We want a root grapple for skid steer loaders, for land-clearing crews and farmers. Plan on 500 a year. The driver pushes it under brush, logs and rock, clamps down, rolls back and carries the lot away. Soil and stones up to 200 mm should drop out, and anything 250 mm or more across should stay in. Loads are lopsided, say a stump on one side and brush on the other, and both sides have to be held. The mouth must open at least 750 mm. It carries 900 kg, and now and then all of that sits on one tine. At the loader's usual pressure I want at least 5 kN at the clamping points on each side, anywhere in the swing. With the loader's valve shut, each side must stand 9 kN levering it open. It mustn't close in under a second.

The loaders are up to 1.9 m wide and the grapple has to clear their full track. It also has to ride on a 2.4 m trailer bed. Keep it under 480 kg. Drivers climb out over the front, so give them a foothold for a 120 kg person. It lives outdoors in mud, and brush tears at anything exposed.

It hangs on the SAE J2513 / ISO 24410 coupler. The loader's plate needs a pocket 1143 mm wide and 419 mm high, with a 45 degree slope at the top and 30 degrees at the bottom, both falling to the rear. Two wedges, 31.75 mm thick and 820 mm apart, come down 14 to 52 mm behind the mounting face. Drivers arrive up to 25 mm off centre. The oil supply is 57 to 95 l/min at 207 bar, 241 bar at most, through 1/2 in flat-face couplers to ISO 16028.

# The design

**What the loads come to**

- Carrying: 900 kg is 8.8 kN. I design for 10 kN, on all tines or on one tip.
- Clamping: 207 bar is the usual pressure and 241 bar the most the loader gives.
- Shut-in oil: the loader's relief valve no longer protects it. The brief asks for 9 kN at the points. I size the closed jaw for 12 kN.
- Foothold: 120 kg is 1.2 kN. I use 1.5 kN.

**Choices that set the layout**

| Choice | Taken | Alternative | Why it loses |
|---|---|---|---|
| Clamp | Two jaws, one cylinder each, sharing oil | One full-width jaw | It stops on the stump and leaves the brush loose |
| Tines | Ten, 224 mm clear | Nine, or eleven | Nine leave 253 mm, so a 250 mm log falls through. Eleven leave 200.2 mm, no play for a 200 mm stone |
| Back | Two 100 mm square tubes with uprights | One 10 mm sheet, 500 mm high | A tube is about 37 times as stiff in twist (6.2 against 0.17 million mm⁴) |
| Bore | 50.8 mm | 38.1 mm | It pushes 23.6 kN, which gives only 3.6 kN at the points of the open jaw |
| Restrictors | At both ends of each cylinder | At one end alone | At the cap end alone, a falling jaw can outrun its oil. At the rod end alone, the pressure there could reach 241 × 2027/1235 = 395 bar, above the fittings' 345 |

The grapple is 2134 mm wide, between the 1.9 m loader and the 2.4 m trailer. Eight uprights weigh 20 kg. A 10 mm sheet between the tubes would weigh 50 kg and use half the mass reserve.

**Tines that let soil through**

Each tine is 12 mm plate, 108 mm deep. With 10 kN at the tip, 707 mm ahead of the lower tube, bending is 7.07 kNm / 23,300 mm³ = 303 MPa against a yield of 355. Plate of 10 mm would reach 364 MPa. A 50.8 mm front tube threads through the eight inner tines and butts against the two end tines, and gussets stiffen the tips. The gussets narrow the gaps ahead of that tube, so stones drop out behind it.

**Jaw geometry and grip**

At 207 bar a cylinder pushes 20.7 × 2027 = 42 kN. Its line passes 129 mm from the hinge when closed and 103 mm when open, and the points are 671 mm out. That gives 8.0 and 6.5 kN before friction, or about 7.5 and 5.8 kN after it. I rate the closed jaw at 7 kN. The jaw swings 80 degrees. The claws meet their stops after 198.3 mm of the 203.2 mm stroke, before the rod bottoms.

A rock between the claws can bear on the jaw's rear tube alone. At 241 bar that is 28.5 kN in the middle of 705 mm, or 133 MPa in a tube of 88.9 × 8 mm.

**Oil shut in by the loader's valve**

On the closed jaw, 12 kN at the points means 62.7 kN in the cylinder and 309 bar. The barrel has a 6.35 mm wall, so hoop stress is 30.9 × 50.8 / 12.7 = 124 MPa. The lead hoses are the weakest in the circuit at 330 bar. Fully open, they set the limit at 10.3 kN.

A 1.6 mm restrictor passes about 0.28 l/s at 207 bar, and each cylinder needs 0.40 l to close. With restrictors at the cap ends alone, nothing would hold back the return oil, and a jaw falling under its own weight could close in under a second. So the rod ends have the same restrictor.

The jaw's weight pulls the rod with up to about 2.2 kN, worth 11 bar on the piston. At 241 bar the drop p across the cap-end restrictor follows from 241 − p + 11 = (1235/2027)³ × p, so p is 206 bar. That leaves 35 bar behind the piston, so the jaw can't outrun its oil, and closing takes 0.40 / 0.28 = 1.4 s. The rod end sees (1235/2027)² × 206 = 76 bar. With no pressure from the loader, the weight alone presses out the rod end's 0.24 l at 18 bar or less, which takes about 3 s.

**Pivots in mud**

One pin serves all eight pivots: 31.75 mm C45, hardened, greased through one end and held by a cross bolt, so it cannot turn or walk. At 62.7 kN, with the reactions taken at mid-plate, it bends to about 31.3 kN × 25.5 mm / 3,140 mm³ = 254 MPa. The hinges turn on bronze bushes, the cylinders on greased cross tubes. Towers and tee brackets stand back from the hinge axis so that one 32 mm bar and reamer pass through all four hinges.

**Coupler, foothold and hoses**

The side guides' sloping ends set the pocket's height and both slopes. Their flared wings take in a loader 28 mm off centre. The step is a perforated channel on the upper tube between the jaws. The tees and their fittings lie behind it, below the plane of a boot sole. Folded guards cover the ports and elbows at both ends of the cylinders, and the rod-end hoses along them. I make the cylinders because they must carry the guard posts.

**Pieces, materials and processes at 500 a year**

This number does not fill a casting pattern or a forging die, so the frame and jaws are cut and welded.

| Pieces | Material | Process | What it asks of the shape |
|---|---|---|---|
| Tines, claws, lugs, towers, stops, ribs, ears, gussets, brackets, hose guides, latch plate | S355 plate, 6 to 15 mm | Laser | Flat parts, rounded loaded corners, play in locating holes |
| Tubes, uprights, top flange | S355 stock | Saw | Square ends, vents in closed tubes |
| Side guides; step and guards | S355; S235 sheet | Laser, press brake | One bend radius per thickness |
| Collars, bosses, cross tubes | S355 heavy tube | Turn; mill the cross tubes' flats; ream after welding | Shoulder on collars, flat on cross tubes, to locate the weld |
| Barrel, cap, ports, posts | S355 | Turn; hone barrel after welding on ports and posts | Bevels, lead-ins for seals |
| Rod, piston, pins | C45 | Turn; rod chromed, pins hardened | Thread relief, soft pin ends |
| Gland; bushes | Ductile iron; phosphor bronze | Turn | Fits cut in one chucking |

Bought: seals, hoses, fittings, couplers, hose clamp, snap bushings, fasteners and grease nipples.

**Order of assembly**

1. Set the lower tube on the eight inner tines and thread the front tube through. Add uprights, upper tube, end tines and gussets.
2. Add side guides, latch plate and top flange, then lugs, towers, ribs, hose guides, collars, stops, brackets and step. Line up the bores on a dummy bar, weld, and ream in line.
3. Weld and ream the jaws. Paint, then press in the bushes.
4. Build and pressure-test the cylinders.
5. Pin on the jaws, fit the tees, then pin on the cylinders. Connect their hoses and bolt on the guards. Clamp the lead hoses, cycle and check for leaks.

**Check against the brief**

The changes asked for in this table and the list under it are still to be drawn into the model. All of them hold up release.

| Target | Verdict |
|---|---|
| Drop 200 mm, keep 250 mm | Missed at the open sides and between the claws, where a loose 250 mm stone can still roll out. Met between the tines: 224 mm clear behind the front tube. The end tines must stand higher, and the jaws need bars between their claws and inward from the inner claws, which stand 459 mm apart. That costs mass and lifts long logs; how high the tines and where the bars go is to be worked out |
| Hold both sides of a lopsided load | Missed for a side less than 331 mm high, which is caged, not clamped. Met for higher ones, as each jaw closes on its own. The claws' teeth must reach lower; how far is to be worked out |
| Opening 750 mm | Met as drawn: 862 mm at the narrowest. The lower teeth and higher end tines must leave 750 mm |
| 900 kg, even on one tine | Met by calculation for the tine's plate: 303 MPa against 355 with 10 kN on one tip. Not shown for its root weld and the tube wall there: both to be worked out, then first frame to be proof-loaded |
| 5 kN at the points | Met by calculation: 5.8 kN fully open, the worst place |
| 9 kN levering open | Missed while the other jaw is free to close: the shared oil then lets one jaw give way as the other closes. Met if the other jaw is closed or on a solid load: 289 bar at worst, against 330. Each cap end needs a pilot-operated check valve, rated for at least 330 bar; its place and its pilot line are to be worked out |
| Closing no faster than 1 s | Met by calculation; first frame to be timed: 1.4 s at 241 bar, and about 3 s for a jaw falling with no pressure behind it. The rod-end restrictors see to that, at 76 bar against the elbows' 345 |
| Width 1.9 to 2.4 m | Met: 2134 mm |
| Under 480 kg | Met by calculation as drawn: about 424 kg. The changes asked for in this table and the list under it must together stay within the 56 kg left |
| Foothold for 120 kg | Met by calculation; first step to be loaded. With 1.5 kN on the front edge, 3 mm sheet would reach about 224 MPa against 235, so the step is 4 mm: 224 × (3/4)² = 126 MPa |
| Coupler pocket and wedges | Pocket met as drawn. The wedge openings are clear from 13.7 to 52.0 mm, which leaves almost no play: to be tested on the standard's gauge, and the openings corrected to it. The wedges pull the grapple tight against the rear edges, so these may go back no further than the gauge asks |
| 25 mm off centre | Met: 28 mm |
| Oil supply and couplers | Met: couplers rated 350 bar against 241 from the loader and 309 shut in. At 241 bar the cap-end restrictors pass 2 × 0.28 l/s = 34 l/min, less than the 57 supplied; the rest goes over the loader's relief valve |
| Exposed parts | Missed at the hose loops behind the towers, the hoses from there to the step and the fittings behind it, which lie bare. All need covers, with room for the loops to swing; their shape is to be worked out. Met on the cylinders: the guards start 20 mm from the base pin, as a start at 78 mm would leave the cap-end elbows bare |
| Outdoors in mud | Not shown for the pivots, where only grease keeps mud out: wear and greasing interval to be worked out, then tried in mud. Outer steel is painted, plated or chromed |

Weak spots:

- One tine alone starts to yield at its root from about 11.7 kN by the sum above, which counts no help from the front tube. A loader can pry harder than that. The buyer is still to say what prying a tine must stand.
- Clamping rock at 241 bar yields the lower tube's wall locally at the tine roots. The estimated set at the tips is 0.02 mm. The tube needs a thicker wall or pads there, sized before release.
- The closed jaw's teeth stand 331 mm above the tines. Once they reach lower, logs thinner than the gap that is left will still be caged, not clamped. Whether that will do is an open question to the buyer.
- Over about the last 7 degrees of opening, the hoses' rating no longer covers the 12 kN I chose for the closed jaw.
- The closed jaw stops at the end of the stroke, so a push that would close it further loads the piston nut and gland. How much they can take must be worked out before release.
- Dirt that blocks a rod-end restrictor lets that end of the cylinder reach 395 bar, or 413 with the jaw's weight, above the elbow's 345. It needs a relief valve set below 345 bar, on the cylinder's side of the restrictor.
- Weld access and heat are still to be proved on the first frame.

design.py (build123d, millimetres) builds the pieces and their assembly, and ends with product, the parts list, where each made piece names the folder of its shop programs. Its other words: bodies: what moves as one, the first standing still; joins: how the copies of a body hold; joints: a tree, each at 0 in the pose drawn; stops: copies that meet at the end of a range; loops: pins that close a linkage; cables: drawn only; order: each copy with the way it comes from, and how far; show: about six seconds of the product at work; stands: false if it is held, hung or bolted down; mounted: what a wall, door or bench holds; part_of: the larger machine; carries: the load of its use; yearly: how many are made in a year; spec: the ratings, loads, sizes and flows of such a product; tolerances: datums, sizes and fits that matter, by piece. Part 1 of 2:

FILE: design.py
"""Root grapple with two hydraulic jaws, for a skid steer loader."""
from math import acos, cos, degrees, pi, radians, tan

from build123d import *


def polar(length, angle):
    return Vector(length, 0).rotate(Axis.Z, angle)


def back(behind, up):
    """A side-view point, measured from the foot of the leaning mounting face."""
    return Vector(0, BACK_Z) + Vector(behind, up).rotate(Axis.Z, LEAN)


def on_stop(behind, up):
    """A side-view point, measured from the foot of the face that stops the open jaw."""
    return HINGE + Vector(EYE_R + behind, STOP_UP + up).rotate(Axis.Z, 90 - OPEN - CLAW_RISE)


def on_flange(out, up=0):
    """A side-view point, measured from the root of the top flange's upper face."""
    return back(0, LATCH_UP + POCKET_H) + Vector(out, PLATE + up).rotate(Axis.Z, LEAN - FLANGE_DROOP)


def tangent(point, radius, side):
    """Where a line from the point touches a circle about the origin."""
    return (point.normalized() * radius).rotate(Axis.Z, side * degrees(acos(radius / point.length)))


# Stock
PLATE, SHEET, BEND_R, EDGE = 10, 3, 3, 1
TUBE_WALL, PIPE_WALL, VENT_D, CUT_PLAY, SADDLE_PLAY = 8, 6, 5, 0.4, 1
UP = (Align.CENTER, Align.CENTER, Align.MIN)
DOWN = (Align.CENTER, Align.CENTER, Align.MAX)

# Frame; side-view points are (y, z)
WIDTH, TINES, TINE_T = 2134, 10, 12
SPAN, PITCH = WIDTH - 2 * TINE_T, (WIDTH - TINE_T) / (TINES - 1)
LEAN, BACK_Z = 18, 74
TUBE, TUBE_R, UPRIGHT_W, UPRIGHT_L = 100, 12, 90, 300
BACK_H = 2 * TUBE + UPRIGHT_L
TIP, TIP_R, TINE_H = Vector(-853, 160), 10, 108
BELLY_Y, BELLY_R = -635, 100
HEEL_Y, HEEL_LAP = -60, 80  # under the lower tube
BARBS, BARB_PITCH, BARB_FALL, BARB_H, BARB_RAKE, BARB_R = 4, 60, 14, 10, 6, 16
LAND, CROOK_R = 10, 60
FRONT_TUBE, PIPE_D = Vector(-660, 70), 50.8
TIP_GUSSET_W, TIP_GUSSET_L, TIP_GUSSET_RISE, GUSSET_NOSE = 60, 150, 26, 3

# Loader mount for the SAE J2513 / ISO 24410 coupler; its wedges of 31.75 pass 14 to 52 behind the face
POCKET_W = 1143
POCKET_H, LATCH_UP = 419, 56
FLANGE_L, FLANGE_W, FLANGE_DROOP, LATCH_W, LATCH_DROOP = 1320, 65, 45, 100, 30
WEDGE_SPAN, WEDGE_W, WEDGE_D, WEDGE_BEHIND, WEDGE_R = 820, 90, 50, 35, 6
GUIDE_W, FLARE, FLARE_L, FLARE_R = 50, 30, 50, 15  # the guides' wings lead the coupler in

# Step, tee brackets and hose guides; places are (behind, up) on the leaning back
STEP_W, STEP_H, STEP_HOLES, STEP_HOLE_D, STEP_HOLE_UP, STEP_PITCH = 290, 28, 7, 5, 18.5, 43
STEP_D, STEP_ROWS, STEP_ROW, DRAIN_D, SCALLOP_D = 130, 3, 43, 12, 13
STEP_T = 4  # also its bend radius; the holes keep two thicknesses from the bends
TEE_BEHIND, TEE_UP, BRACKET_R = 76, 508, 17  # fittings and hoses lie behind the step and under the plane of a sole on it
BRACKET_T, TEE_HOLE_D, HOSE_HOLE_D = 6, 15, 22.2
EYE_BEHIND, EYE_UP, HOSE_GUIDE_X, HOSE_GUIDE_FOOT = 47, 496, 430, 40

# Pivots: the same pin serves hinges and cylinders
HINGE, BASE_PIN = Vector(-280, 547), Vector(-203, 682)
LUG_GAP, LUG_R, LUG_WRAP, TOWER_R, TOE = 80, 38, 86, 58, 12
COLLAR_D, COLLAR_L, BOSS_D, BOSS_L = 48, 30, 57, 78
TOWER_WRAP, BROAD_TOE, TOWER_SWEEP, LUG_HOLE, SPIGOT_L, BUSH_SEAT, BUSH_GRIP = 50, 24, 80, 40, 9, 38, 0.09
PIN_HOLE, PIN_D, PIN_LEAD, BOLT_D, BOLT_HOLE = 32, 31.75, 2, 8, 9
NIPPLE_D, NIPPLE_PITCH, NIPPLE_DEPTH, GREASE_D, GREASE_OUT = 10, 1, 10, 9, 4
BAR_ROOM = 20  # towers and tee brackets stand back from the hinge axis, for the dummy bar and the reamer
COLLAR_AT = LUG_GAP / 2 + PLATE
PIN_L, BOLT_AT = 2 * (COLLAR_AT + COLLAR_L), COLLAR_AT + COLLAR_L / 2
GREASE_DEPTH = PIN_L / 2 + GREASE_OUT

# Cylinder, 2 x 8 in; places run along it from the base pin
BARREL_D, STROKE, CYLINDER_DIP = 63.5, 203.2, 4.5
BORE, ROD_D, RETRACTED = 50.8, 31.75, 450
FLAT_AT, FLAT_W, WELD_PLAY = 23, 50, 0.2  # weld seats
ROD_BEVEL, CAP_BEVEL, BARREL_BEVEL = 8, 16, 5  # weld grooves, filled 8 deep at the eyes and flush on the barrel
CAP_L, CAP_SPIGOT = 28, 4
PISTON_D, PISTON_L, PISTON_BORE = 50.5, 28, 23
STUD_D, STUD_L, SEAT_D, SEAT_L, ROD_EDGE = 22, 26, 22.95, 26, 0.8
FINE_PITCH, RELIEF_W, RELIEF_DEPTH = 1.5, 3, 1.1
GLAND_D, GLAND_BORE, GLAND_IN, GLAND_HEAD = 50.7, 31.9, 89, 10
NOSE_D, NOSE_L, GLAND_THREAD, GLAND_THREAD_L = 44, 54, 54, 17  # the nose is clear of the bore under both welds
MOUTH_L, MOUTH_LEAD, MOUTH_RELIEF = 20, 3, 54.4
SPANNER_D, SPANNER_DEPTH, SPANNER_SPAN = 5, 6, 52
PISTON_SEAL, WEAR_RING, ROD_RING = (4, 7, 41.3), (15, 10, 47.6), (37, 2.8, 20)  # grooves: start, width, root
GLAND_RING, ROD_SEAL, WIPER = (59, 6.2, 45), (76, 7, 38.1), (92, 5, 41.3)
WIPER_THROAT, WIPER_LIP = 38, 2.5  # housing of a 1-1/4 in type D wiper, whose lip stands out of the gland
PORT_THREAD, PORT_PITCH, PORT_BORE = 14.29, 25.4 / 18, 12.9  # SAE J1926 size 6, 9/16-18
PORT_SEAT = ((15.7, 0), (14.7, -2.5), (PORT_BORE, -3.4))  # its O-ring seat: diameter, depth
PORTS_AT, PORT_D, PORT_H, PORT_SINK, PORT_HOLE = (70, 309), 24, 11, 2.5, 5  # the piston seal bridges the hole
POSTS_AT, POST_D, POST_L = (116, 347), 18, 41
POST_SINK, POST_DEPTH, POST_DRILL = 1.5, 16, (6.8, 20)
GUARD_W, GUARD_H, GUARD_L, GUARD_AT, GUARD_FLARE = 56, 44, 368, 20, 8  # passes between the tower plates
ROD_PIN = BASE_PIN + polar(RETRACTED + STROKE, 180 + CYLINDER_DIP)
ROD_AT, ROD_L = FLAT_AT + CAP_L + STROKE, RETRACTED - 2 * FLAT_AT - CAP_L
GLAND_AT = ROD_AT + STUD_L + SEAT_L
PISTON_AT, BARREL_AT = GLAND_AT - PISTON_L, FLAT_AT + CAP_L - CAP_SPIGOT
BARREL_L = GLAND_AT + GLAND_IN - BARREL_AT

# Jaws; side-view points are from the hinge
JAW_X, CLAW_SPAN, CLAW_T = 597, 720, 15
EYE_R, CLAW_RISE, CLAW_BACK, CROWN_R = 40, 10, 632, 190
POINT, POINT_W, POINT_R = Vector(-558, -373), 10, 3
JAW_TUBE, JAW_TUBE_D, EAR_FEET = Vector(-521, -20), 101.6, (185, 25)
JAW_GUSSET_W, JAW_GUSSET_L, JAW_GUSSET_LEAN = 168, 248, 4.5
STOP_TOP, STOP_H, STOP_SKIRT, STOP_UP, HORN = 48, 63, 8, 49, 14
OPEN, THROAT, THROAT_R = 80, Vector(-465, -90), 120
TEETH, TEETH_AT, TOOTH_PITCH, TOOTH_H = 5, -350, 50, 18
REAR_TUBE, REAR_TUBE_D, JAW_WALL = Vector(-220, -10), 88.9, 12.5
JAW_L = CLAW_SPAN - CLAW_T
TRAVEL = RETRACTED + STROKE - (HINGE + (ROD_PIN - HINGE).rotate(Axis.Z, -OPEN) - BASE_PIN).length

# Hoses, fittings and other bought parts
BRANCH_D, LEAD_D, SLEEVE_D, FERRULE_L, FERRULE_T = 14, 18, 42, 26, 1.5
SOCKET, PLUG, COUPLER_XS, COUPLER_Y, COUPLER_LEAN = (38, 110), (24.5, 100), (38, 76), -185, 32
JIC, JIC_PITCH, ENGAGED = 11.11, 25.4 / 20, 9  # SAE J514 size 4, 7/16-20; size 6 has the port's thread
OIL_D, LEAD_BORE, ORIFICE_D = 4.4, 7, 1.6
ELBOW_H, ELBOW_STUD, LEG, LEG_ROOT, HOSE_END_L, LEAD_OUT, LEAD_SIDE = 21, 11, 27, 13, 50, 32, 56
TEE_SHOULDER, TEE_LONG, TEE_DIPS, JIC_FLATS, JAM_FLATS, JAM_H = 18, 46, (110, 140), 14.3, 17.5, 7
CLAMP_L, CLAMP_W, CLAMP_H, CLAMP_SPAN, CLAMP_T, CLAMP_NUT = 53, 30, 26, 29, 5, 14  # DIN 3015-3 group 2
CLAMP_X, CLAMP_BORE = 280, 17.2  # squeezes the lead hoses and keeps their pull off the tees
GROMMET_D, GROMMET_GRIP, GROMMET_T, GROMMET_BARB = 22, 6.4, 1.5, 0.7
NIPPLE_L, WASHER_T, BACKUP_T, PISTON_NUT = 5.5, 1.6, 1.4, (32, 18, 22)

# Ratings: usual and highest bar from the loader, newtons on the tines, usual and most newtons at the points of one jaw
SUPPLY, PRESSURE, LOAD, GRIP, FULL_GRIP = 207, 241, 10000, 7000, 12000
PISTON_AREA, ARM = pi * BORE ** 2 / 4, (HINGE - BASE_PIN).cross(polar(1, CYLINDER_DIP)).length
HELD = round(10 * FULL_GRIP * POINT.length / ARM / PISTON_AREA)  # bar in the shut-in oil when a load levers the closed jaw


def tine_outline():
    """Heel, belly, tip and barbs, ending inside the lower tube."""
    peaks = [TIP + Vector((k + 1) * BARB_PITCH, -k * BARB_FALL) for k in range(BARBS)]
    barbs = [corner for peak in peaks for corner in (peak, peak + Vector(BARB_RAKE, -BARB_H))]
    heel = [(HEEL_Y, TINE_H), back(HEEL_LAP - TUBE, 0), back(HEEL_LAP - TUBE, -LAND), (HEEL_Y, 0)]
    with BuildSketch() as outline:
        Polygon(*heel, (BELLY_Y, 0), TIP, *barbs, align=None)
        fillet(outline.vertices().sort_by_distance((BELLY_Y, 0))[0], BELLY_R)
        fillet(outline.vertices().sort_by_distance(TIP)[0], TIP_R)
        fillet([outline.vertices().sort_by_distance(root)[0] for root in barbs[1::2]], BARB_R)
    return outline.sketch


def make_tine():
    with BuildPart() as tine:
        with BuildSketch(Plane.YZ):
            add(tine_outline())
            with Locations(back(-TUBE / 2, TUBE / 2)):
                RectangleRounded(TUBE, TUBE, TUBE_R, rotation=LEAN, mode=Mode.SUBTRACT)
            with Locations(FRONT_TUBE + Vector(0, CUT_PLAY)):
                Circle(PIPE_D / 2 + CUT_PLAY, mode=Mode.SUBTRACT)
        extrude(amount=TINE_T / 2, both=True)
    return tine.part


def make_end_tine():
    with BuildPart() as tine:
        with BuildSketch(Plane.YZ) as side:
            add(tine_outline())
            with Locations(back(-TUBE / 2, BACK_H / 2)):
                RectangleRounded(TUBE + 2 * LAND, BACK_H + 2 * LAND, TUBE_R + LAND, rotation=LEAN)
            fillet(side.vertices().sort_by_distance(back(-TUBE - LAND, TUBE))[0], CROOK_R)
        extrude(amount=TINE_T / 2, both=True)
    return tine.part


def make_back_tube():
    with BuildPart() as tube:
        with BuildSketch(Plane.YZ):
            RectangleRounded(TUBE, TUBE, TUBE_R)
            RectangleRounded(TUBE - 2 * TUBE_WALL, TUBE - 2 * TUBE_WALL, TUBE_R - TUBE_WALL, mode=Mode.SUBTRACT)
        extrude(amount=SPAN / 2, both=True)
        Cylinder(VENT_D / 2, TUBE, align=DOWN, mode=Mode.SUBTRACT)  # vent and drain
    return tube.part


def round_tube(diameter, wall, length):
    with BuildPart() as tube:
        with BuildSketch(Plane.YZ):
            Circle(diameter / 2)
            Circle(diameter / 2 - wall, mode=Mode.SUBTRACT)
        extrude(amount=length / 2, both=True)
        Cylinder(VENT_D / 2, diameter, align=DOWN, mode=Mode.SUBTRACT)  # vent and drain
    return tube.part


def make_front_tube():
    return round_tube(PIPE_D, PIPE_WALL, SPAN)


def make_jaw_tube():
    return round_tube(JAW_TUBE_D, JAW_WALL, JAW_L)


def make_rear_tube():
    return round_tube(REAR_TUBE_D, TUBE_WALL, JAW_L)


def make_upright():
    with BuildPart() as upright:
        Box(TINE_T, UPRIGHT_W, UPRIGHT_L)
    return upright.part


def gusset(width, length):
    with BuildPart() as plate:
        with BuildSketch():
            Polygon((0, 0), (width, 0), (width, GUSSET_NOSE), (GUSSET_NOSE, length), (0, length), align=None)
        extrude(amount=PLATE / 2, both=True)
    return plate.part


def make_tip_gusset():
    return gusset(TIP_GUSSET_W, TIP_GUSSET_L)


def make_jaw_gusset():
    return gusset(JAW_GUSSET_W, JAW_GUSSET_L)


def make_top_flange():
    with BuildPart() as flange:
        Box(FLANGE_L, FLANGE_W, PLATE)
    return flange.part


def make_latch_plate():
    with BuildPart() as plate:
        with BuildSketch():
            Rectangle(POCKET_W + 2 * (PLATE + LAND), LATCH_W, align=(Align.CENTER, Align.MIN))
            with Locations((-WEDGE_SPAN / 2, WEDGE_BEHIND), (WEDGE_SPAN / 2, WEDGE_BEHIND)):
                RectangleRounded(WEDGE_W, WEDGE_D, WEDGE_R, mode=Mode.SUBTRACT)
        extrude(amount=PLATE)
    return plate.part


def guide_corners():
    """The guide's sloping ends set the pocket's height and the slopes of latch plate and flange."""
    foot, head = (GUIDE_W * tan(radians(droop)) for droop in (LATCH_DROOP, FLANGE_DROOP))
    return (0, 0), (GUIDE_W, -foot), (GUIDE_W, POCKET_H - head), (0, POCKET_H)


def make_right_side_guide():
    with BuildPart() as guide:
        with BuildSketch(Plane.YZ):
            Polygon(*guide_corners(), align=None)
        extrude(amount=PLATE)
        revolve(guide.faces().sort_by(Axis.Y)[-1], Axis((PLATE + FLARE_R, GUIDE_W, 0), (0, 0, -1)), FLARE)
        extrude(guide.faces().sort_by(Axis.Y)[-1], FLARE_L)
        fillet(guide.faces().sort_by(Axis.Y)[-1].edges().sort_by(SortBy.LENGTH)[:2], 2 * LAND)
    return guide.part


def make_left_side_guide():
    return mirror(make_right_side_guide(), Plane.YZ)


def cheek(pin, radius, corners, crook=None):
    """A plate with an eye round the pin, saddled on the upper tube."""
    corners = [corner - pin for corner in corners]
    with BuildPart() as plate:
        with BuildSketch(Plane.YZ) as side:
            Circle(radius)
            Polygon(tangent(corners[0], radius, -1), *corners, tangent(corners[-1], radius, 1), align=None)
            if crook:
                fillet([side.vertices().sort_by_distance(corners[k])[0] for k in (0, -1)], crook)
            with Locations(back((SADDLE_PLAY - TUBE) / 2, BACK_H - TUBE / 2) - pin):
                RectangleRounded(TUBE + SADDLE_PLAY, TUBE, TUBE_R, rotation=LEAN, mode=Mode.SUBTRACT)
            Circle(LUG_HOLE / 2, mode=Mode.SUBTRACT)
        extrude(amount=PLATE / 2, both=True)
    return plate.part


def make_hinge_lug():
    foot = [(-TUBE - TOE, -LUG_WRAP), (LUG_WRAP - TUBE, -LUG_WRAP), (LUG_WRAP - TUBE, TOE)]
    seat = [(CLAW_T + HORN, HORN), (CLAW_T, HORN), (CLAW_T, 0), (-LAND, 0)]  # ledge and horn for the jaw stop
    return cheek(HINGE, LUG_R, [back(behind, BACK_H + up) for behind, up in foot] + [on_stop(*corner) for corner in seat])


def make_tower_plate():
    waist = HINGE + Vector(BAR_ROOM, 0)
    toe = [(-TUBE - BROAD_TOE, 0), (-TUBE - BROAD_TOE, -TOWER_WRAP), (-TUBE / 2, -TOWER_WRAP)]
    foot = [back(behind, BACK_H + up) for behind, up in toe]
    # The heel runs down the top flange and braces it
    heel = [on_flange(-2 * PLATE), on_flange(FLANGE_W - LAND), on_flange(FLANGE_W - LAND, PLATE), on_flange(0, PLATE)]
    return cheek(BASE_PIN, TOWER_R, [waist, *foot, *heel], TOWER_SWEEP)


def make_jaw_stop():
    with BuildPart() as stop:
        with BuildSketch():
            Polygon((0, 0), (COLLAR_AT, 0), (COLLAR_AT, STOP_SKIRT), (STOP_TOP / 2, STOP_H), (0, STOP_H), align=None)
            mirror(about=Plane.YZ)
        extrude(amount=-CLAW_T)
    return stop.part


def make_stop_rib():
    head = [on_stop(CLAW_T + LAND, STOP_H - LAND), on_stop(CLAW_T, STOP_H - LAND), on_stop(CLAW_T, 0)]
    foot = [back(2 * TUBE_R - TUBE, BACK_H), back(-TUBE_R, BACK_H), back(-TUBE_R, BACK_H + TOE)]
    with BuildPart() as rib:  # props the stop from behind against the cylinder's pull
        with BuildSketch(Plane.YZ):
            Polygon(*[corner - HINGE for corner in head + foot], align=None)
        extrude(amount=CLAW_T / 2, both=True)
    return rib.part


def make_step():
    """A perforated channel on the upper tube; a boot stands on its two scalloped edges."""
    with BuildPart() as step:
        with BuildSketch(Plane.YZ) as section:
            Rectangle(STEP_D, STEP_H, align=(Align.CENTER, Align.MIN))
            with Locations((0, STEP_T)):
                Rectangle(STEP_D - 2 * STEP_T, STEP_H, align=(Align.CENTER, Align.MIN), mode=Mode.SUBTRACT)
            fillet(section.vertices().group_by(Axis.Y)[1], STEP_T)
            fillet(section.vertices().group_by(Axis.Y)[0], 2 * STEP_T)
        extrude(amount=STEP_W / 2, both=True)
        with Locations(Plane.XZ * Pos(0, STEP_HOLE_UP)), GridLocations(STEP_PITCH, 0, STEP_HOLES, 1):
            Hole(STEP_HOLE_D / 2)
        with Locations(Plane.XZ * Pos(0, STEP_H)), GridLocations(STEP_PITCH / 2, 0, 2 * STEP_HOLES - 2, 1):
            Hole(SCALLOP_D / 2)
        for row in range(STEP_ROWS):
            with Locations((0, (row - 1) * STEP_ROW)), GridLocations(STEP_PITCH, 0, STEP_HOLES - 1 + row % 2, 1):
                Hole(DRAIN_D / 2)
    return step.part


def make_tee_bracket():
    with BuildPart() as bracket:
        with BuildSketch(Plane.YZ):
            Circle(BRACKET_R)
            Rectangle(TEE_BEHIND + TUBE_R + STEP_D, 2 * BRACKET_R, align=(Align.MAX, Align.CENTER))
            with Locations((-TUBE / 2 - TEE_BEHIND, BACK_H - TUBE / 2 - TEE_UP)):
                RectangleRounded(TUBE + SADDLE_PLAY, TUBE, TUBE_R, mode=Mode.SUBTRACT)
            Circle(TEE_HOLE_D / 2, mode=Mode.SUBTRACT)
            with Locations((EYE_BEHIND - TEE_BEHIND, 0)):
                Circle(HOSE_HOLE_D / 2, mode=Mode.SUBTRACT)
            with Locations((HINGE - back(TEE_BEHIND, TEE_UP)).rotate(Axis.Z, -LEAN)):
                Circle(BAR_ROOM, mode=Mode.SUBTRACT)
        extrude(amount=BRACKET_T / 2, both=True)
    return bracket.part


def make_hose_guide():
    """Holds two branch hoses up out of the coupler's way, and braces the top flange."""
    eye, top = back(TEE_BEHIND, EYE_UP), EYE_UP + BRACKET_R
    corners = [corner - eye for corner in (back(-HOSE_GUIDE_FOOT, top), back(-HOSE_GUIDE_FOOT, BACK_H - LAND),
                                           on_flange(-2 * PLATE), on_flange(FLANGE_W - LAND))]
    with BuildPart() as guide:
        with BuildSketch(Plane.YZ):
            Circle(BRACKET_R)
            Polygon(tangent(corners[0], BRACKET_R, -1), *corners, tangent(corners[-1], BRACKET_R, 1), align=None)
            with Locations(back(-TUBE / 2, BACK_H - TUBE / 2) - eye):
                RectangleRounded(TUBE + SADDLE_PLAY, TUBE, TUBE_R, rotation=LEAN, mode=Mode.SUBTRACT)
            with Locations((0, 0), back(EYE_BEHIND, EYE_UP) - eye):
                Circle(HOSE_HOLE_D / 2, mode=Mode.SUBTRACT)
        extrude(amount=BRACKET_T / 2, both=True)
    return guide.part

def make_claw():
    nape = polar(EYE_R, 90 - CLAW_RISE)
    crown = nape + polar(CLAW_BACK, 180 - CLAW_RISE)
    teeth = [Vector(TEETH_AT + k * TOOTH_PITCH / 2, THROAT.Y - k % 2 * TOOTH_H) for k in range(2 * TEETH + 1)]
    with BuildPart() as claw:
        with BuildSketch(Plane.YZ) as side:
            Polygon(nape, crown, POINT, POINT + Vector(POINT_W, 0), THROAT, *teeth, tangent(teeth[-1], EYE_R, 1), align=None)
            fillet(side.vertices().sort_by_distance(crown)[0], CROWN_R)
            fillet(side.vertices().sort_by_distance(THROAT)[0], THROAT_R)
            fillet([side.vertices().sort_by_distance(root)[0] for root in teeth[:-1:2]], LAND)
            fillet(side.vertices().group_by(Axis.Y)[0], POINT_R)
            Circle(EYE_R)
            Circle((BOSS_D + CUT_PLAY) / 2, mode=Mode.SUBTRACT)
        extrude(amount=CLAW_T / 2, both=True)
    return claw.part


def make_rod_ear():
    tube = HINGE + JAW_TUBE - ROD_PIN
    front, rear = (tube + polar(JAW_TUBE_D / 2 + toe, angle) for toe, angle in zip((TOE, BROAD_TOE), EAR_FEET))
    with BuildPart() as ear:
        with BuildSketch(Plane.YZ):
            Circle(LUG_R)
            Polygon(tangent(front, LUG_R, -1), front, tube, rear, tangent(rear, LUG_R, 1), align=None)
            with Locations(tube - polar(CUT_PLAY, sum(EAR_FEET) / 2)):
                Circle(JAW_TUBE_D / 2 + CUT_PLAY, mode=Mode.SUBTRACT)
            Circle(LUG_HOLE / 2, mode=Mode.SUBTRACT)
        extrude(amount=PLATE / 2, both=True)
    return ear.part


def sleeve(outside, inside, lead):
    with BuildPart() as tube:
        Cylinder(outside / 2, BOSS_L)
        Hole(inside / 2)
        chamfer(tube.edges().filter_by(GeomType.CIRCLE), lead)
    return tube.part


def make_hinge_boss():
    return sleeve(BOSS_D, BUSH_SEAT, EDGE)


def make_bush():
    return sleeve(BUSH_SEAT + BUSH_GRIP, PIN_HOLE, EDGE / 2)

def make_cross_tube():
    with BuildPart() as tube:
        add(sleeve(BOSS_D, PIN_HOLE, EDGE))
        with BuildSketch(Plane.YZ.offset(FLAT_AT)):
            Rectangle(BOSS_D, FLAT_W)
        extrude(amount=BOSS_D / 2, mode=Mode.SUBTRACT)
    return tube.part


def make_collar():
    with BuildPart() as collar:
        Cylinder(COLLAR_D / 2, COLLAR_L, align=UP)
        Cylinder((LUG_HOLE - CUT_PLAY) / 2, SPIGOT_L, align=DOWN)
        Hole(PIN_HOLE / 2)
        rims = collar.edges().filter_by(GeomType.CIRCLE).group_by(Axis.Z)
        chamfer(rims[0] + rims[-1], EDGE)
    return collar.part


def make_bolt_collar():
    with BuildPart() as collar:
        add(make_collar())
        with Locations(Plane.XZ * Pos(0, COLLAR_L / 2)):
            Hole(BOLT_HOLE / 2)
    return collar.part


def make_pin():
    with BuildPart() as pin:
        Cylinder(PIN_D / 2, PIN_L)
        chamfer(pin.edges().filter_by(GeomType.CIRCLE), PIN_LEAD)
        with Locations((0, 0, PIN_L / 2)):
            CounterBoreHole(GREASE_D / 2, NIPPLE_D / 2, NIPPLE_DEPTH, GREASE_DEPTH)
        with Locations(Plane.YZ):
            Cylinder(GREASE_OUT / 2, PIN_D, align=UP, mode=Mode.SUBTRACT)
        with Locations(Plane.XZ * Pos(0, -BOLT_AT)):
            Hole(BOLT_HOLE / 2)
    return pin.part


def ring(start, width, one_d, other_d):
    """A groove's room, or the plain ring that lies in it."""
    with BuildPart() as band:
        with BuildSketch(Plane.XY.offset(start)):
            Circle(max(one_d, other_d) / 2)
            Circle(min(one_d, other_d) / 2, mode=Mode.SUBTRACT)
        extrude(amount=width)
    return band.part


def make_barrel():
    with BuildPart() as barrel:
        Cylinder(BARREL_D / 2, BARREL_L, align=UP)
        chamfer(barrel.edges().sort_by(Axis.Z)[0], BARREL_BEVEL)
        with Locations((0, 0, BARREL_L)):
            CounterBoreHole(BORE / 2, GLAND_THREAD / 2, MOUTH_L)
        add(ring(BARREL_L - MOUTH_L, RELIEF_W, BORE, MOUTH_RELIEF), mode=Mode.SUBTRACT)
        with Locations((0, 0, BARREL_L - MOUTH_L)):  # lead-in for the seals
            Cone(BORE / 2, (GLAND_THREAD - FINE_PITCH) / 2, MOUTH_LEAD, align=DOWN, mode=Mode.SUBTRACT)
        crown = Plane.ZX.offset(BARREL_D / 2)
        with Locations([crown * Pos(z - BARREL_AT, 0) for z in PORTS_AT]):
            CounterBoreHole(PORT_HOLE / 2, (PORT_D + WELD_PLAY) / 2, PORT_SINK, BARREL_D / 2)
        with Locations([crown * Pos(z - BARREL_AT, 0) for z in POSTS_AT]):
            Hole((POST_D + WELD_PLAY) / 2, POST_SINK)
    return barrel.part


def make_cap():
    with BuildPart() as cap:
        Cylinder(BARREL_D / 2, CAP_L - CAP_SPIGOT, align=UP)
        chamfer(cap.edges().sort_by(Axis.Z)[0], CAP_BEVEL)
        with Locations((0, 0, CAP_L)):
            Cylinder((BORE - WELD_PLAY) / 2, CAP_SPIGOT, align=DOWN)
        chamfer(cap.edges().sort_by(Axis.Z)[-1], EDGE)
    return cap.part


def make_port():
    with BuildPart() as port:
        with Locations((0, 0, PORT_H)):
            Cylinder(PORT_D / 2, PORT_H + PORT_SINK, align=DOWN)
        chamfer(port.edges().sort_by(Axis.Z)[-1], EDGE)
        Hole(PORT_THREAD / 2)
        with BuildSketch(Plane.XZ):
            Polygon((0, 0), (0, PORT_H), *[(d / 2, PORT_H + z) for d, z in PORT_SEAT], align=None)
        revolve(mode=Mode.SUBTRACT)
    return port.part


def make_guard_post():
    core, depth = POST_DRILL
    with BuildPart() as post:
        with Locations((0, 0, POST_L)):
            Cylinder(POST_D / 2, POST_L + POST_SINK, align=DOWN)
            chamfer(post.edges().sort_by(Axis.Z)[-1], EDGE)
            CounterBoreHole(core / 2, BOLT_D / 2, POST_DEPTH, depth)
    return post.part


def make_guard():
    half, flare = GUARD_W / 2, GUARD_H * tan(radians(GUARD_FLARE))
    with BuildPart() as guard:
        with BuildSketch():
            with BuildLine():
                FilletPolyline((-half - flare, -GUARD_H), (-half, 0), (half, 0), (half + flare, -GUARD_H), radius=BEND_R + SHEET)
                offset(amount=SHEET, side=Side.RIGHT)
            make_face()
        extrude(amount=GUARD_L, dir=(0, 0, 1))
        with Locations([Plane.ZX * Pos(z - GUARD_AT, 0) for z in POSTS_AT]):
            Hole(BOLT_HOLE / 2)
    return guard.part


def make_rod():
    with BuildPart() as rod:
        Cylinder(STUD_D / 2, STUD_L, align=UP)
        with Locations((0, 0, STUD_L)):
            Cylinder(SEAT_D / 2, SEAT_L, align=UP)
        with Locations((0, 0, ROD_L)):
            Cylinder(ROD_D / 2, ROD_L - STUD_L - SEAT_L, align=DOWN)
        add(ring(STUD_L - RELIEF_W, RELIEF_W, STUD_D - 2 * RELIEF_DEPTH, ROD_D), mode=Mode.SUBTRACT)
        stud, _, seat, shoulder, _ = rod.edges().filter_by(GeomType.CIRCLE).group_by(Axis.Z)
        chamfer([rims.sort_by(SortBy.RADIUS)[-1] for rims in (stud, seat, shoulder)], ROD_EDGE)
        chamfer(rod.edges().sort_by(Axis.Z)[-1], ROD_BEVEL)
        add(ring(*ROD_RING, ROD_D), mode=Mode.SUBTRACT)
    return rod.part


def make_piston():
    with BuildPart() as piston:
        Cylinder(PISTON_D / 2, PISTON_L, align=UP)
        Hole(PISTON_BORE / 2)
        chamfer(piston.edges().filter_by(GeomType.CIRCLE), EDGE)
        for groove in (PISTON_SEAL, WEAR_RING):
            add(ring(*groove, BORE), mode=Mode.SUBTRACT)
    return piston.part


def make_gland():
    steps = [(NOSE_D, 0), (GLAND_D, NOSE_L), (GLAND_THREAD, GLAND_IN - GLAND_THREAD_L), (BARREL_D, GLAND_IN)]
    with BuildPart() as gland:
        for diameter, start in steps:
            with Locations((0, 0, start)):
                Cylinder(diameter / 2, GLAND_IN + GLAND_HEAD - start, align=UP)
        Hole(GLAND_BORE / 2)
        nose, land, thread, _, head = gland.edges().filter_by(GeomType.CIRCLE).group_by(Axis.Z)
        chamfer([*nose, *(rims.sort_by(SortBy.RADIUS)[-1] for rims in (land, thread, head))], EDGE)
        add(ring(GLAND_IN - RELIEF_W, RELIEF_W, GLAND_THREAD - 2 * RELIEF_DEPTH, BARREL_D), mode=Mode.SUBTRACT)
        add(ring(*GLAND_RING, BARREL_D), mode=Mode.SUBTRACT)
        for groove in (ROD_SEAL, WIPER):
            add(ring(*groove, ROD_D), mode=Mode.SUBTRACT)
        with Locations((0, 0, GLAND_IN + GLAND_HEAD)):
            Hole(WIPER_THROAT / 2, GLAND_IN + GLAND_HEAD - WIPER[0])
            with GridLocations(SPANNER_SPAN, 0, 2, 1):
                Hole(SPANNER_D / 2, SPANNER_DEPTH)
    return gland.part


# Bought parts


def make_o_ring(bore, cord):
    with BuildPart() as o_ring:
        Torus((bore + cord) / 2, cord / 2)
    return o_ring.part


def make_seal(groove, running_d):
    """A lip seal, drawn free: its lip stands 15% proud of the gap."""
    start, width, root_d = groove
    root, gap, first, last = root_d / 2, (running_d - root_d) / 2, start + 0.1 * width, start + 0.9 * width
    with BuildPart() as seal:
        with BuildSketch(Plane.XZ):
            Polygon((root, first), (root + 0.8 * gap, first), (root + 1.15 * gap, start + 0.4 * width),
                    (root + 1.15 * gap, start + 0.6 * width), (root + 0.8 * gap, last), (root, last), align=None)
        revolve()
    return seal.part


def make_wiper():
    """A snap-in wiper, drawn free: its heel fills the groove and its lip closes on the rod outside the gland."""
    start, width, root_d = WIPER
    heel, tip, rod = start + 0.9 * width, GLAND_IN + GLAND_HEAD + WIPER_LIP, ROD_D / 2
    with BuildPart() as wiper:
        with BuildSketch(Plane.XZ):
            Polygon((rod + 0.5, start), (root_d / 2, start), (root_d / 2, heel), (WIPER_THROAT / 2 - 0.3, heel),
                    (rod + 0.6, tip), (rod - 0.4, tip), (rod + 0.5, heel), align=None)
        revolve()
    return wiper.part


def make_wear_ring():
    start, width, root_d = WEAR_RING
    with BuildPart() as band:
        add(ring(start + 0.2, width - 0.4, root_d, BORE - 0.08))
        Box(BORE, 2, PISTON_L, align=(Align.MIN, Align.CENTER, Align.MIN), mode=Mode.SUBTRACT)
    return band.part


def hexagon(flats, height, start=0):
    with BuildPart() as prism:
        with BuildSketch(Plane.XY.offset(start)):
            RegularPolygon(flats / 2, 6, major_radius=False)
        extrude(amount=height)
    return prism.part


def make_bolt(length):
    with BuildPart() as bolt:
        add(hexagon(13, 5.3))
        Cylinder(BOLT_D / 2, length, align=DOWN)
    return bolt.part


def make_nut(thread, flats, height, overall):
    with BuildPart() as nut:
        add(hexagon(flats, height))
        Cylinder(0.45 * flats, overall, align=UP)
        Hole(thread / 2)
    return nut.part


def make_nipple():
    with BuildPart() as nipple:
        Cylinder(NIPPLE_D / 2, NIPPLE_L, align=DOWN)
        add(hexagon(11, 3))
        Cylinder(2.3, 7, align=UP)
        with Locations((0, 0, 7.5)):
            Sphere(3.25)
        Hole(1)
    return nipple.part


def make_elbow(bore):
    with BuildPart() as elbow:
        Cylinder(PORT_THREAD / 2, ELBOW_STUD, align=DOWN)
        add(hexagon(JAM_FLATS, JAM_H))  # lock nut, washer and O-ring as one
        with Locations((0, 0, JAM_H)):
            Box(JIC_FLATS, JIC_FLATS, ELBOW_H, align=UP)
        with Locations(Plane.XZ * Pos(0, ELBOW_H)):
            Cylinder(JIC / 2, LEG, align=DOWN)
            Cylinder(OIL_D / 2, LEG, align=DOWN, mode=Mode.SUBTRACT)
        Hole(bore / 2, ELBOW_H + 3)
    return elbow.part


def make_hose_end(thread, flats):
    with BuildPart() as end:
        add(hexagon(flats, 16))
        Cylinder(5, HOSE_END_L, align=UP)
        with Locations((0, 0, HOSE_END_L)):
            Cylinder(BRANCH_D / 2 + FERRULE_T, FERRULE_L, align=DOWN)
        Hole(OIL_D / 2)
        Hole(thread / 2, ENGAGED)  # the nut swivels and seals on a 37 degree cone
    return end.part


def make_tee():
    with BuildPart() as tee:
        Box(16, 16, 2 * LEG_ROOT)
        add(ring(TEE_SHOULDER, -3, LEAD_BORE, 20))
        with Locations((0, 0, -LEG)):
            Cylinder(PORT_THREAD / 2, LEG + TEE_LONG, align=UP)
        with Locations(Plane.ZX):
            Cylinder(PORT_THREAD / 2, LEG, align=UP)
            Cylinder(LEAD_BORE / 2, LEG, align=UP, mode=Mode.SUBTRACT)
        Hole(LEAD_BORE / 2)
    return tee.part


def make_lead_elbow():
    with BuildPart() as elbow:
        with BuildLine(Plane.XZ) as path:
            FilletPolyline((0, 0), (0, LEAD_OUT), (LEAD_SIDE, LEAD_OUT), radius=15)
        with BuildSketch():
            Circle(5)
        sweep(path=path.line)
        add(hexagon(JAM_FLATS, 16))
        with Locations(Plane.YZ * Pos(0, LEAD_OUT, LEAD_SIDE)):
            Cylinder(LEAD_D / 2 + FERRULE_T, FERRULE_L, align=DOWN)
        with BuildSketch():
            Circle(LEAD_BORE / 2)
        sweep(path=path.line, mode=Mode.SUBTRACT)
        Hole(PORT_THREAD / 2, ENGAGED)
    return elbow.part


def make_coupler(nose_d, length):
    """ISO 16028 size 12.5 flat-face half with its valve shut, on the crimped end of its hose."""
    with BuildPart() as coupler:
        Cylinder(LEAD_D / 2 + FERRULE_T, FERRULE_L, align=UP)
        add(hexagon(32, 30, FERRULE_L))
        with Locations((0, 0, length)):
            Cylinder(nose_d / 2, length - FERRULE_L, align=DOWN)
        chamfer(coupler.edges().sort_by(Axis.Z)[-1], EDGE)
        Hole(LEAD_BORE / 2, length - FERRULE_L)
    return coupler.part


def make_grommet():
    """A snap bushing, wide enough to pass the ferrule of a branch hose."""
    shank = GROMMET_D / 2
    with BuildPart() as grommet:
        Cylinder(shank, GROMMET_GRIP, align=DOWN)
        with Locations((0, 0, -GROMMET_GRIP)):
            Cone(shank - GROMMET_BARB, shank + GROMMET_BARB, GROMMET_GRIP, align=DOWN)
        with PolarLocations(shank, 4):
            Box(shank, GROMMET_T, 2 * GROMMET_GRIP, align=DOWN, mode=Mode.SUBTRACT)
        Cylinder(shank + GROMMET_T, GROMMET_T, align=UP)
        Hole(shank - GROMMET_T)
    return grommet.part


def make_clamp_base():
    with BuildPart() as base:
        Box(CLAMP_W, CLAMP_L + 2, CLAMP_T, align=UP)
        Cylinder(CLAMP_NUT / 2, 2 * CLAMP_T, align=UP)
        Hole(BOLT_D / 2)
    return base.part


def make_clamp_half():
    with BuildPart() as half:
        Box(CLAMP_W, CLAMP_L, CLAMP_H / 2, align=UP)
        with Locations(Plane.YZ), GridLocations(CLAMP_SPAN, 0, 2, 1):
            Hole(CLAMP_BORE / 2)
        with Locations((0, 0, CLAMP_H / 2)):
            CounterBoreHole(BOLT_HOLE / 2, (CLAMP_NUT + CUT_PLAY) / 2, CLAMP_T + CUT_PLAY)
    return half.part


def make_clamp_cover():
    with BuildPart() as cover:
        Box(CLAMP_W, CLAMP_L - 1, CLAMP_T, align=UP)
        Hole(BOLT_HOLE / 2)
    return cover.part


# Places


def at(x, point):
    return Pos(x, point.X, point.Y)


def on_back(x, behind, up):
    return at(x, back(behind, up)) * Rot(LEAN, 0, 0)


SIDES = (-1, 1)
TINE_XS = [(k - (TINES - 1) / 2) * PITCH for k in range(TINES)]
TINE_FACES = [(k, s) for k in range(TINES) for s in SIDES][1:-1]
JAW_XS = [s * JAW_X for s in SIDES]
CLAWS = [(x + s * CLAW_SPAN / 2, s) for x in JAW_XS for s in SIDES]
CHEEKS = [s * (LUG_GAP + PLATE) / 2 for s in SIDES]
# Pivots 1 to 4 are the hinges, 5 and 6 the base pins, 7 and 8 the rod pins; z points to the nipple
PIVOTS = [at(x, HINGE) * Rot(0, -90 * s, 0) for x, s in CLAWS]
PIVOTS += [at(s * JAW_X, pin) * Rot(0, -90 * s, 0) for pin in (BASE_PIN, ROD_PIN) for s in SIDES]
CYLINDERS = [at(x, BASE_PIN) * Rot(90 + CYLINDER_DIP, 0, 0) for x in JAW_XS]
PORTS = [c * Pos(0, BARREL_D / 2, z) * Rot(-90, 0, 0) for z in PORTS_AT for c in CYLINDERS]
POSTS = [c * Pos(0, BARREL_D / 2, z) * Rot(-90, 0, 0) for z in POSTS_AT for c in CYLINDERS]
BRACKET_XS = [s * (STEP_W + BRACKET_T) / 2 for s in SIDES]
FLANGE = on_back(0, 0, LATCH_UP + POCKET_H) * Rot(-FLANGE_DROOP, 0, 0) * Pos(0, FLANGE_W / 2, PLATE / 2)
LATCH = on_back(0, 0, LATCH_UP - PLATE / cos(radians(LATCH_DROOP))) * Rot(-LATCH_DROOP, 0, 0)
CLAMP = FLANGE * Pos(CLAMP_X, 0, PLATE / 2 + CLAMP_T + CLAMP_H / 2)
TEES = [on_back(s * (STEP_W / 2 - TEE_SHOULDER), TEE_BEHIND, TEE_UP) * Rot(-dip, 0, 0) for s, dip in zip(SIDES, TEE_DIPS)]
# Eyes 1 and 2 are in the tee brackets, 3 to 6 in the hose guides, the front ones first; z points outward
EYES = [on_back(s * x, behind, up) * Rot(0, 90 * s, 0) for x, behind, up in
        ((BRACKET_XS[1], EYE_BEHIND, TEE_UP), (HOSE_GUIDE_X, EYE_BEHIND, EYE_UP), (HOSE_GUIDE_X, TEE_BEHIND, EYE_UP)) for s in SIDES]
TEE_RUNS = [tee * Rot(0, 90 * s, 0) for tee, s in zip(TEES, SIDES)]
LEAD_ELBOWS = [tee * Pos(0, LEG - ENGAGED, 0) * Rot(-90, 0, 0) for tee in TEES]
HOSE_ENDS = [port * Pos(0, LEG - ENGAGED, PORT_H + ELBOW_H) * Rot(-90, 0, 0) for port in PORTS]
HOSE_ENDS += [run * Pos(0, 0, TEE_LONG - ENGAGED) for run in TEE_RUNS]
HOSE_ENDS += [run * Rot(0, 180, 0) * Pos(0, 0, LEG - ENGAGED) for run in TEE_RUNS]
SLANT = Vector(0, 0, -1).rotate(Axis.Y, COUPLER_LEAN)
COUPLERS = [Plane((x, COUPLER_Y, -length * SLANT.Z - (d / 2 - EDGE) * SLANT.X), z_dir=SLANT).location
            for x, (d, length) in zip(COUPLER_XS, (SOCKET, PLUG))]

if __name__ == "__main__":
    tine, end_tine, back_tube, upright = make_tine(), make_end_tine(), make_back_tube(), make_upright()
    tip_gusset, hose_guide, tee_bracket = make_tip_gusset(), make_hose_guide(), make_tee_bracket()
    hinge_lug, tower_plate, jaw_stop = make_hinge_lug(), make_tower_plate(), make_jaw_stop()
    claw, jaw_tube, rear_tube, jaw_gusset = make_claw(), make_jaw_tube(), make_rear_tube(), make_jaw_gusset()
    rod_ear, hinge_boss, bush = make_rod_ear(), make_hinge_boss(), make_bush()
    collar, bolt_collar, pin, nipple = make_collar(), make_bolt_collar(), make_pin(), make_nipple()
    barrel, cap, cross_tube, port = make_barrel(), make_cap(), make_cross_tube(), make_port()
    rod, piston, gland, guard_post, guard = make_rod(), make_piston(), make_gland(), make_guard_post(), make_guard()
    assembly = Compound(children=[
        *[Pos(x, 0, 0) * tine for x in TINE_XS[1:-1]],  # Tine
        *[Pos(x, 0, 0) * end_tine for x in (TINE_XS[0], TINE_XS[-1])],  # End tine
        *[on_back(0, -TUBE / 2, up) * back_tube for up in (TUBE / 2, BACK_H - TUBE / 2)],  # Back tube
        at(0, FRONT_TUBE) * make_front_tube(),  # Front tube-1
        *[on_back(x, -TUBE / 2, BACK_H / 2) * upright for x in TINE_XS[1:-1]],  # Upright
        *[at(TINE_XS[k] + s * TINE_T / 2, FRONT_TUBE) * Rot(180 - TIP_GUSSET_RISE, 90 - 90 * s, 0)
          * Pos(0, PIPE_D / 2) * tip_gusset for k, s in TINE_FACES],  # Tip gusset
        FLANGE * make_top_flange(),  # Top flange-1
        LATCH * make_latch_plate(),  # Latch plate-1
        on_back(-POCKET_W / 2, 0, LATCH_UP) * make_left_side_guide(),  # Left side guide-1
        on_back(POCKET_W / 2, 0, LATCH_UP) * make_right_side_guide(),  # Right side guide-1

        *[at(x + dx, HINGE) * hinge_lug for x, _ in CLAWS for dx in CHEEKS],  # Hinge lug
        *[at(x + dx, BASE_PIN) * tower_plate for x in JAW_XS for dx in CHEEKS],  # Tower plate
        *[at(x, HINGE) * Rot(180 - OPEN - CLAW_RISE, 0, 0) * Pos(0, STOP_UP, -EYE_R) * jaw_stop for x, _ in CLAWS],  # Jaw stop
        *[at(x, HINGE) * make_stop_rib() for x, _ in CLAWS],  # Stop rib
        on_back(0, -TUBE_R - STEP_D / 2, BACK_H) * make_step(),  # Step-1
        *[on_back(x, TEE_BEHIND, TEE_UP) * tee_bracket for x in BRACKET_XS],  # Tee bracket
        *[at(s * HOSE_GUIDE_X, back(TEE_BEHIND, EYE_UP)) * hose_guide for s in SIDES],  # Hose guide
        *[at(x, HINGE) * claw for x, _ in CLAWS],  # Claw
        *[at(x, HINGE + JAW_TUBE) * jaw_tube for x in JAW_XS],  # Jaw tube
        *[at(x, HINGE + REAR_TUBE) * rear_tube for x in JAW_XS],  # Rear tube
        *[at(x - s * CLAW_T / 2, HINGE + JAW_TUBE) * Rot(-90 - JAW_GUSSET_LEAN, 90 + 90 * s, 0)
          * Pos(0, JAW_TUBE_D / 2) * jaw_gusset for x, s in CLAWS],  # Jaw gusset
        *[at(x + dx, ROD_PIN) * rod_ear for x in JAW_XS for dx in CHEEKS],  # Rod ear
        *[p * hinge_boss for p in PIVOTS[:4]],  # Hinge boss
        *[p * bush for p in PIVOTS[:4]],  # Bush

        *[p * Pos(0, 0, COLLAR_AT) * collar for p in PIVOTS],  # Collar
        *[p * Rot(0, 180, 0) * Pos(0, 0, COLLAR_AT) * bolt_collar for p in PIVOTS],  # Bolt collar
        *[p * pin for p in PIVOTS],  # Pin
        *[p * Pos(0, 0, PIN_L / 2) * nipple for p in PIVOTS],  # Grease nipple
        *[p * Pos(0, -COLLAR_D / 2, -BOLT_AT) * Rot(90, 0, 0) * make_bolt(60) for p in PIVOTS],  # Cross bolt
        *[p * Pos(0, COLLAR_D / 2, -BOLT_AT) * Rot(-90, 0, 0) * make_nut(BOLT_D, 13, 6.8, 9.2) for p in PIVOTS],  # Lock nut
        *[c * Pos(0, 0, BARREL_AT) * barrel for c in CYLINDERS],  # Barrel
        *[c * Pos(0, 0, FLAT_AT) * cap for c in CYLINDERS],  # Cap
        *[c * Rot(0, -90, 0) * cross_tube for c in CYLINDERS],  # Cross tube
        *[c * Pos(0, 0, RETRACTED + STROKE) * Rot(0, 90, 0) * cross_tube for c in CYLINDERS],  # Cross tube
        *[p * port for p in PORTS],  # Port
        *[p * guard_post for p in POSTS],  # Guard post
        *[c * Pos(0, BARREL_D / 2 + POST_L + SHEET, GUARD_AT) * guard for c in CYLINDERS],  # Guard
        *[p * Pos(0, 0, POST_L + SHEET) * ring(0, WASHER_T, 8.4, 16) for p in POSTS],  # Washer
        *[p * Pos(0, 0, POST_L + SHEET + WASHER_T) * make_bolt(16) for p in POSTS],  # Guard bolt, thread lock
        *[c * Pos(0, 0, ROD_AT) * rod for c in CYLINDERS],  # Rod
        *[c * Pos(0, 0, PISTON_AT) * piston for c in CYLINDERS],  # Piston
        *[c * Pos(0, 0, PISTON_AT) * Rot(180, 0, 0) * make_nut(STUD_D, *PISTON_NUT) for c in CYLINDERS],  # Piston nut
        *[c * Pos(0, 0, PISTON_AT) * make_seal(PISTON_SEAL, BORE) for c in CYLINDERS],  # Piston seal
        *[c * Pos(0, 0, PISTON_AT) * make_wear_ring() for c in CYLINDERS],  # Wear ring
        *[c * Pos(0, 0, ROD_AT + ROD_RING[0] + ROD_RING[1] / 2) * make_o_ring(ROD_RING[2], 2) for c in CYLINDERS],  # Piston O-ring
        *[c * Pos(0, 0, GLAND_AT) * gland for c in CYLINDERS],  # Gland
        *[c * Pos(0, 0, GLAND_AT + GLAND_RING[0] + (GLAND_RING[1] - BACKUP_T) / 2)
          * make_o_ring(GLAND_RING[2], 3.5) for c in CYLINDERS],  # Gland O-ring
        *[c * Pos(0, 0, GLAND_AT + sum(GLAND_RING[:2])) * ring(-BACKUP_T, BACKUP_T, GLAND_RING[2], BORE)
          for c in CYLINDERS],  # Backup ring
        *[c * Pos(0, 0, GLAND_AT) * make_seal(ROD_SEAL, ROD_D) for c in CYLINDERS],  # Rod seal
        *[c * Pos(0, 0, GLAND_AT) * make_wiper() for c in CYLINDERS],  # Wiper
        *[p * Pos(0, 0, PORT_H) * make_elbow(ORIFICE_D) for p in PORTS],  # Restrictor elbow
        *[p * make_tee() for p in TEE_RUNS],  # Tee
        *[p * Pos(0, 0, TEE_SHOULDER + BRACKET_T) * make_nut(PORT_THREAD, 20.6, JAM_H, JAM_H) for p in TEE_RUNS],  # Bulkhead nut
        *[p * make_hose_end(JIC, JIC_FLATS) for p in HOSE_ENDS[:4]],  # Hose end
        *[p * make_hose_end(PORT_THREAD, JAM_FLATS) for p in HOSE_ENDS[4:]],  # Tee hose end
        *[p * make_lead_elbow() for p in LEAD_ELBOWS],  # Lead elbow
        *[p * Pos(0, 0, BRACKET_T / 2) * make_grommet() for p in EYES],  # Grommet
        CLAMP * Pos(0, 0, -CLAMP_H / 2 - CLAMP_T) * make_clamp_base(),  # Clamp base-1
        *[CLAMP * Rot(turn, 0, 0) * make_clamp_half() for turn in (180, 0)],  # Clamp half
        CLAMP * Pos(0, 0, CLAMP_H / 2) * make_clamp_cover(),  # Clamp cover-1
        CLAMP * Pos(0, 0, CLAMP_H / 2 + CLAMP_T) * make_bolt(35),  # Clamp bolt, thread lock-1
        COUPLERS[0] * make_coupler(*SOCKET),  # Female coupler-1
        COUPLERS[1] * make_coupler(*PLUG),  # Male coupler-1
    ])


def copies(piece, count, first=1):
    return [f"{piece}-{n}" for n in range(first, first + count)]


def of(n, *pieces):
    return [f"{piece}-{n}" for piece in pieces]


def pair(n, *pieces):
    return [copy for piece in pieces for copy in copies(piece, 2, 2 * n - 1)]


def ends(n, *pieces):
    """The copies at the cap end and at the rod end of a cylinder."""
    return of(n, *pieces) + of(n + 2, *pieces)


# Pieces


def made(material, finish, *pieces):
    return {p: {"folder": p.lower().replace(" ", "_"), "material": material, "finish": finish} for p in pieces}


def thread(male, d, pitch, *span):
    start, end = (p if isinstance(p, tuple) else (0, 0, p) for p in span)
    return {"male": male, "d": d, "pitch": pitch, "from": start, "to": end}


def fitting(name, *threads, finish="yellow zinc"):
    return {"bought": name, "material": "steel", "finish": finish, "threads": threads}


def seal(name, material):
    return {"bought": name, "material": material, "finish": "black rubber"}


S355, BLACK, RED = "structural steel S355", "#151517 paint", "#c81e28 paint"
GUARD_BOLT, CLAMP_BOLT = "Guard bolt, thread lock", "Clamp bolt, thread lock"
NYLON = {"material": "PA6", "finish": "black plastic"}
ELBOW_THREADS = (thread(True, PORT_THREAD, PORT_PITCH, 0, -ELBOW_STUD),
                 thread(True, JIC, JIC_PITCH, (0, LEG_ROOT, ELBOW_H), (0, LEG, ELBOW_H)))
pieces = {
    **made(S355, BLACK, "Tine", "End tine", "Back tube", "Front tube", "Upright", "Tip gusset", "Top flange",
           "Latch plate", "Left side guide", "Right side guide", "Hinge lug", "Tower plate", "Jaw stop", "Stop rib",
           "Tee bracket", "Hose guide", "Claw", "Jaw tube", "Rear tube", "Jaw gusset", "Rod ear", "Hinge boss", "Collar",
           "Bolt collar"),
    **made("mild steel S235", BLACK, "Step", "Guard"),
    **made(S355, RED, "Barrel", "Cap", "Cross tube", "Port", "Guard post"),
    **made("ductile iron", RED, "Gland"),
    **made("steel C45", "chrome", "Rod"),
    **made("steel C45", "steel", "Piston"),
    **made("steel C45", "zinc steel", "Pin"),
    **made("phosphor bronze", "bronze", "Bush"),
    "Cross bolt": {"bought": "ISO4017 M8x60", "finish": "zinc flake"},  # class 8.8
    "Lock nut": {"bought": "ISO7040 M8", "finish": "zinc flake"},
    GUARD_BOLT: {"bought": "ISO4017 M8x16", "finish": "yellow zinc"},
    CLAMP_BOLT: {"bought": "ISO4017 M8x35", "finish": "yellow zinc"},
    "Washer": {"bought": "ISO7089 M8", "finish": "yellow zinc"},
    "Piston nut": fitting("all-metal lock nut DIN 980 V M22x1.5, class 10", thread(False, STUD_D, FINE_PITCH, 0, PISTON_NUT[2])),
    "Piston O-ring": seal("ORING 20x2", "rubber NBR"),
    "Gland O-ring": seal("ORING 45x3.5", "rubber NBR"),
    "Backup ring": seal("backup ring 45 x 50.8 x 1.4, NBR 90", "rubber NBR"),
    "Piston seal": seal("double-acting piston seal for a 2 in bore, polyurethane on an NBR expander", "TPU"),
    "Wear ring": {**seal("split wear ring 2 x 1/16 in", "PA6-GF30"), "flexible": True},
    "Rod seal": seal("U-cup rod seal 1-1/4 x 1-1/2 in, polyurethane", "TPU"),
    "Wiper": seal("snap-in rod wiper, type D, 1-1/4 x 1-5/8 in, polyurethane", "TPU"),
    "Grease nipple": fitting("grease nipple DIN 71412 A M10x1", thread(True, NIPPLE_D, NIPPLE_PITCH, 0, -NIPPLE_L)),
    "Restrictor elbow": fitting("90 degree elbow SAE 6 O-ring to JIC 4, 1/16 in orifice, 345 bar", *ELBOW_THREADS),
    "Tee": fitting("bulkhead run tee JIC 6, 345 bar", thread(True, PORT_THREAD, PORT_PITCH, TEE_SHOULDER, TEE_LONG),
                   thread(True, PORT_THREAD, PORT_PITCH, -LEG_ROOT, -LEG),
                   thread(True, PORT_THREAD, PORT_PITCH, (0, LEG_ROOT, 0), (0, LEG, 0))),
    "Bulkhead nut": fitting("bulkhead lock nut 9/16-18", thread(False, PORT_THREAD, PORT_PITCH, 0, JAM_H)),
    "Hose end": fitting("crimp fitting, JIC 4 swivel, on 1/4 in hose SAE 100R16, 345 bar",
                        thread(False, JIC, JIC_PITCH, 0, ENGAGED)),
    "Tee hose end": fitting("crimp fitting, JIC 6 swivel, on 1/4 in hose SAE 100R16, 345 bar",
                            thread(False, PORT_THREAD, PORT_PITCH, 0, ENGAGED)),
    "Lead elbow": fitting("90 degree crimp fitting, JIC 6 swivel, on 3/8 in hose EN 857 2SC, 330 bar",
                          thread(False, PORT_THREAD, PORT_PITCH, 0, ENGAGED)),
    "Female coupler": fitting("flat-face coupler socket ISO 16028 1/2 in, 350 bar, on a male crimp end", finish="zinc steel"),
    "Male coupler": fitting("flat-face coupler plug ISO 16028 1/2 in, 350 bar, on a male crimp end", finish="zinc steel"),
    "Grommet": {"bought": "snap bushing, 3/4 in bore, for a 7/8 in hole in 1/4 in plate", **NYLON},
    "Clamp base": fitting("weld plate DIN 3015-3 group 2, unplated", thread(False, BOLT_D, 1.25, 0, 2 * CLAMP_T), finish=BLACK),
    "Clamp half": {"bought": "twin clamp half DIN 3015-3 group 2, 17.2 mm", **NYLON},
    "Clamp cover": fitting("cover plate DIN 3015-3 group 2"),
}
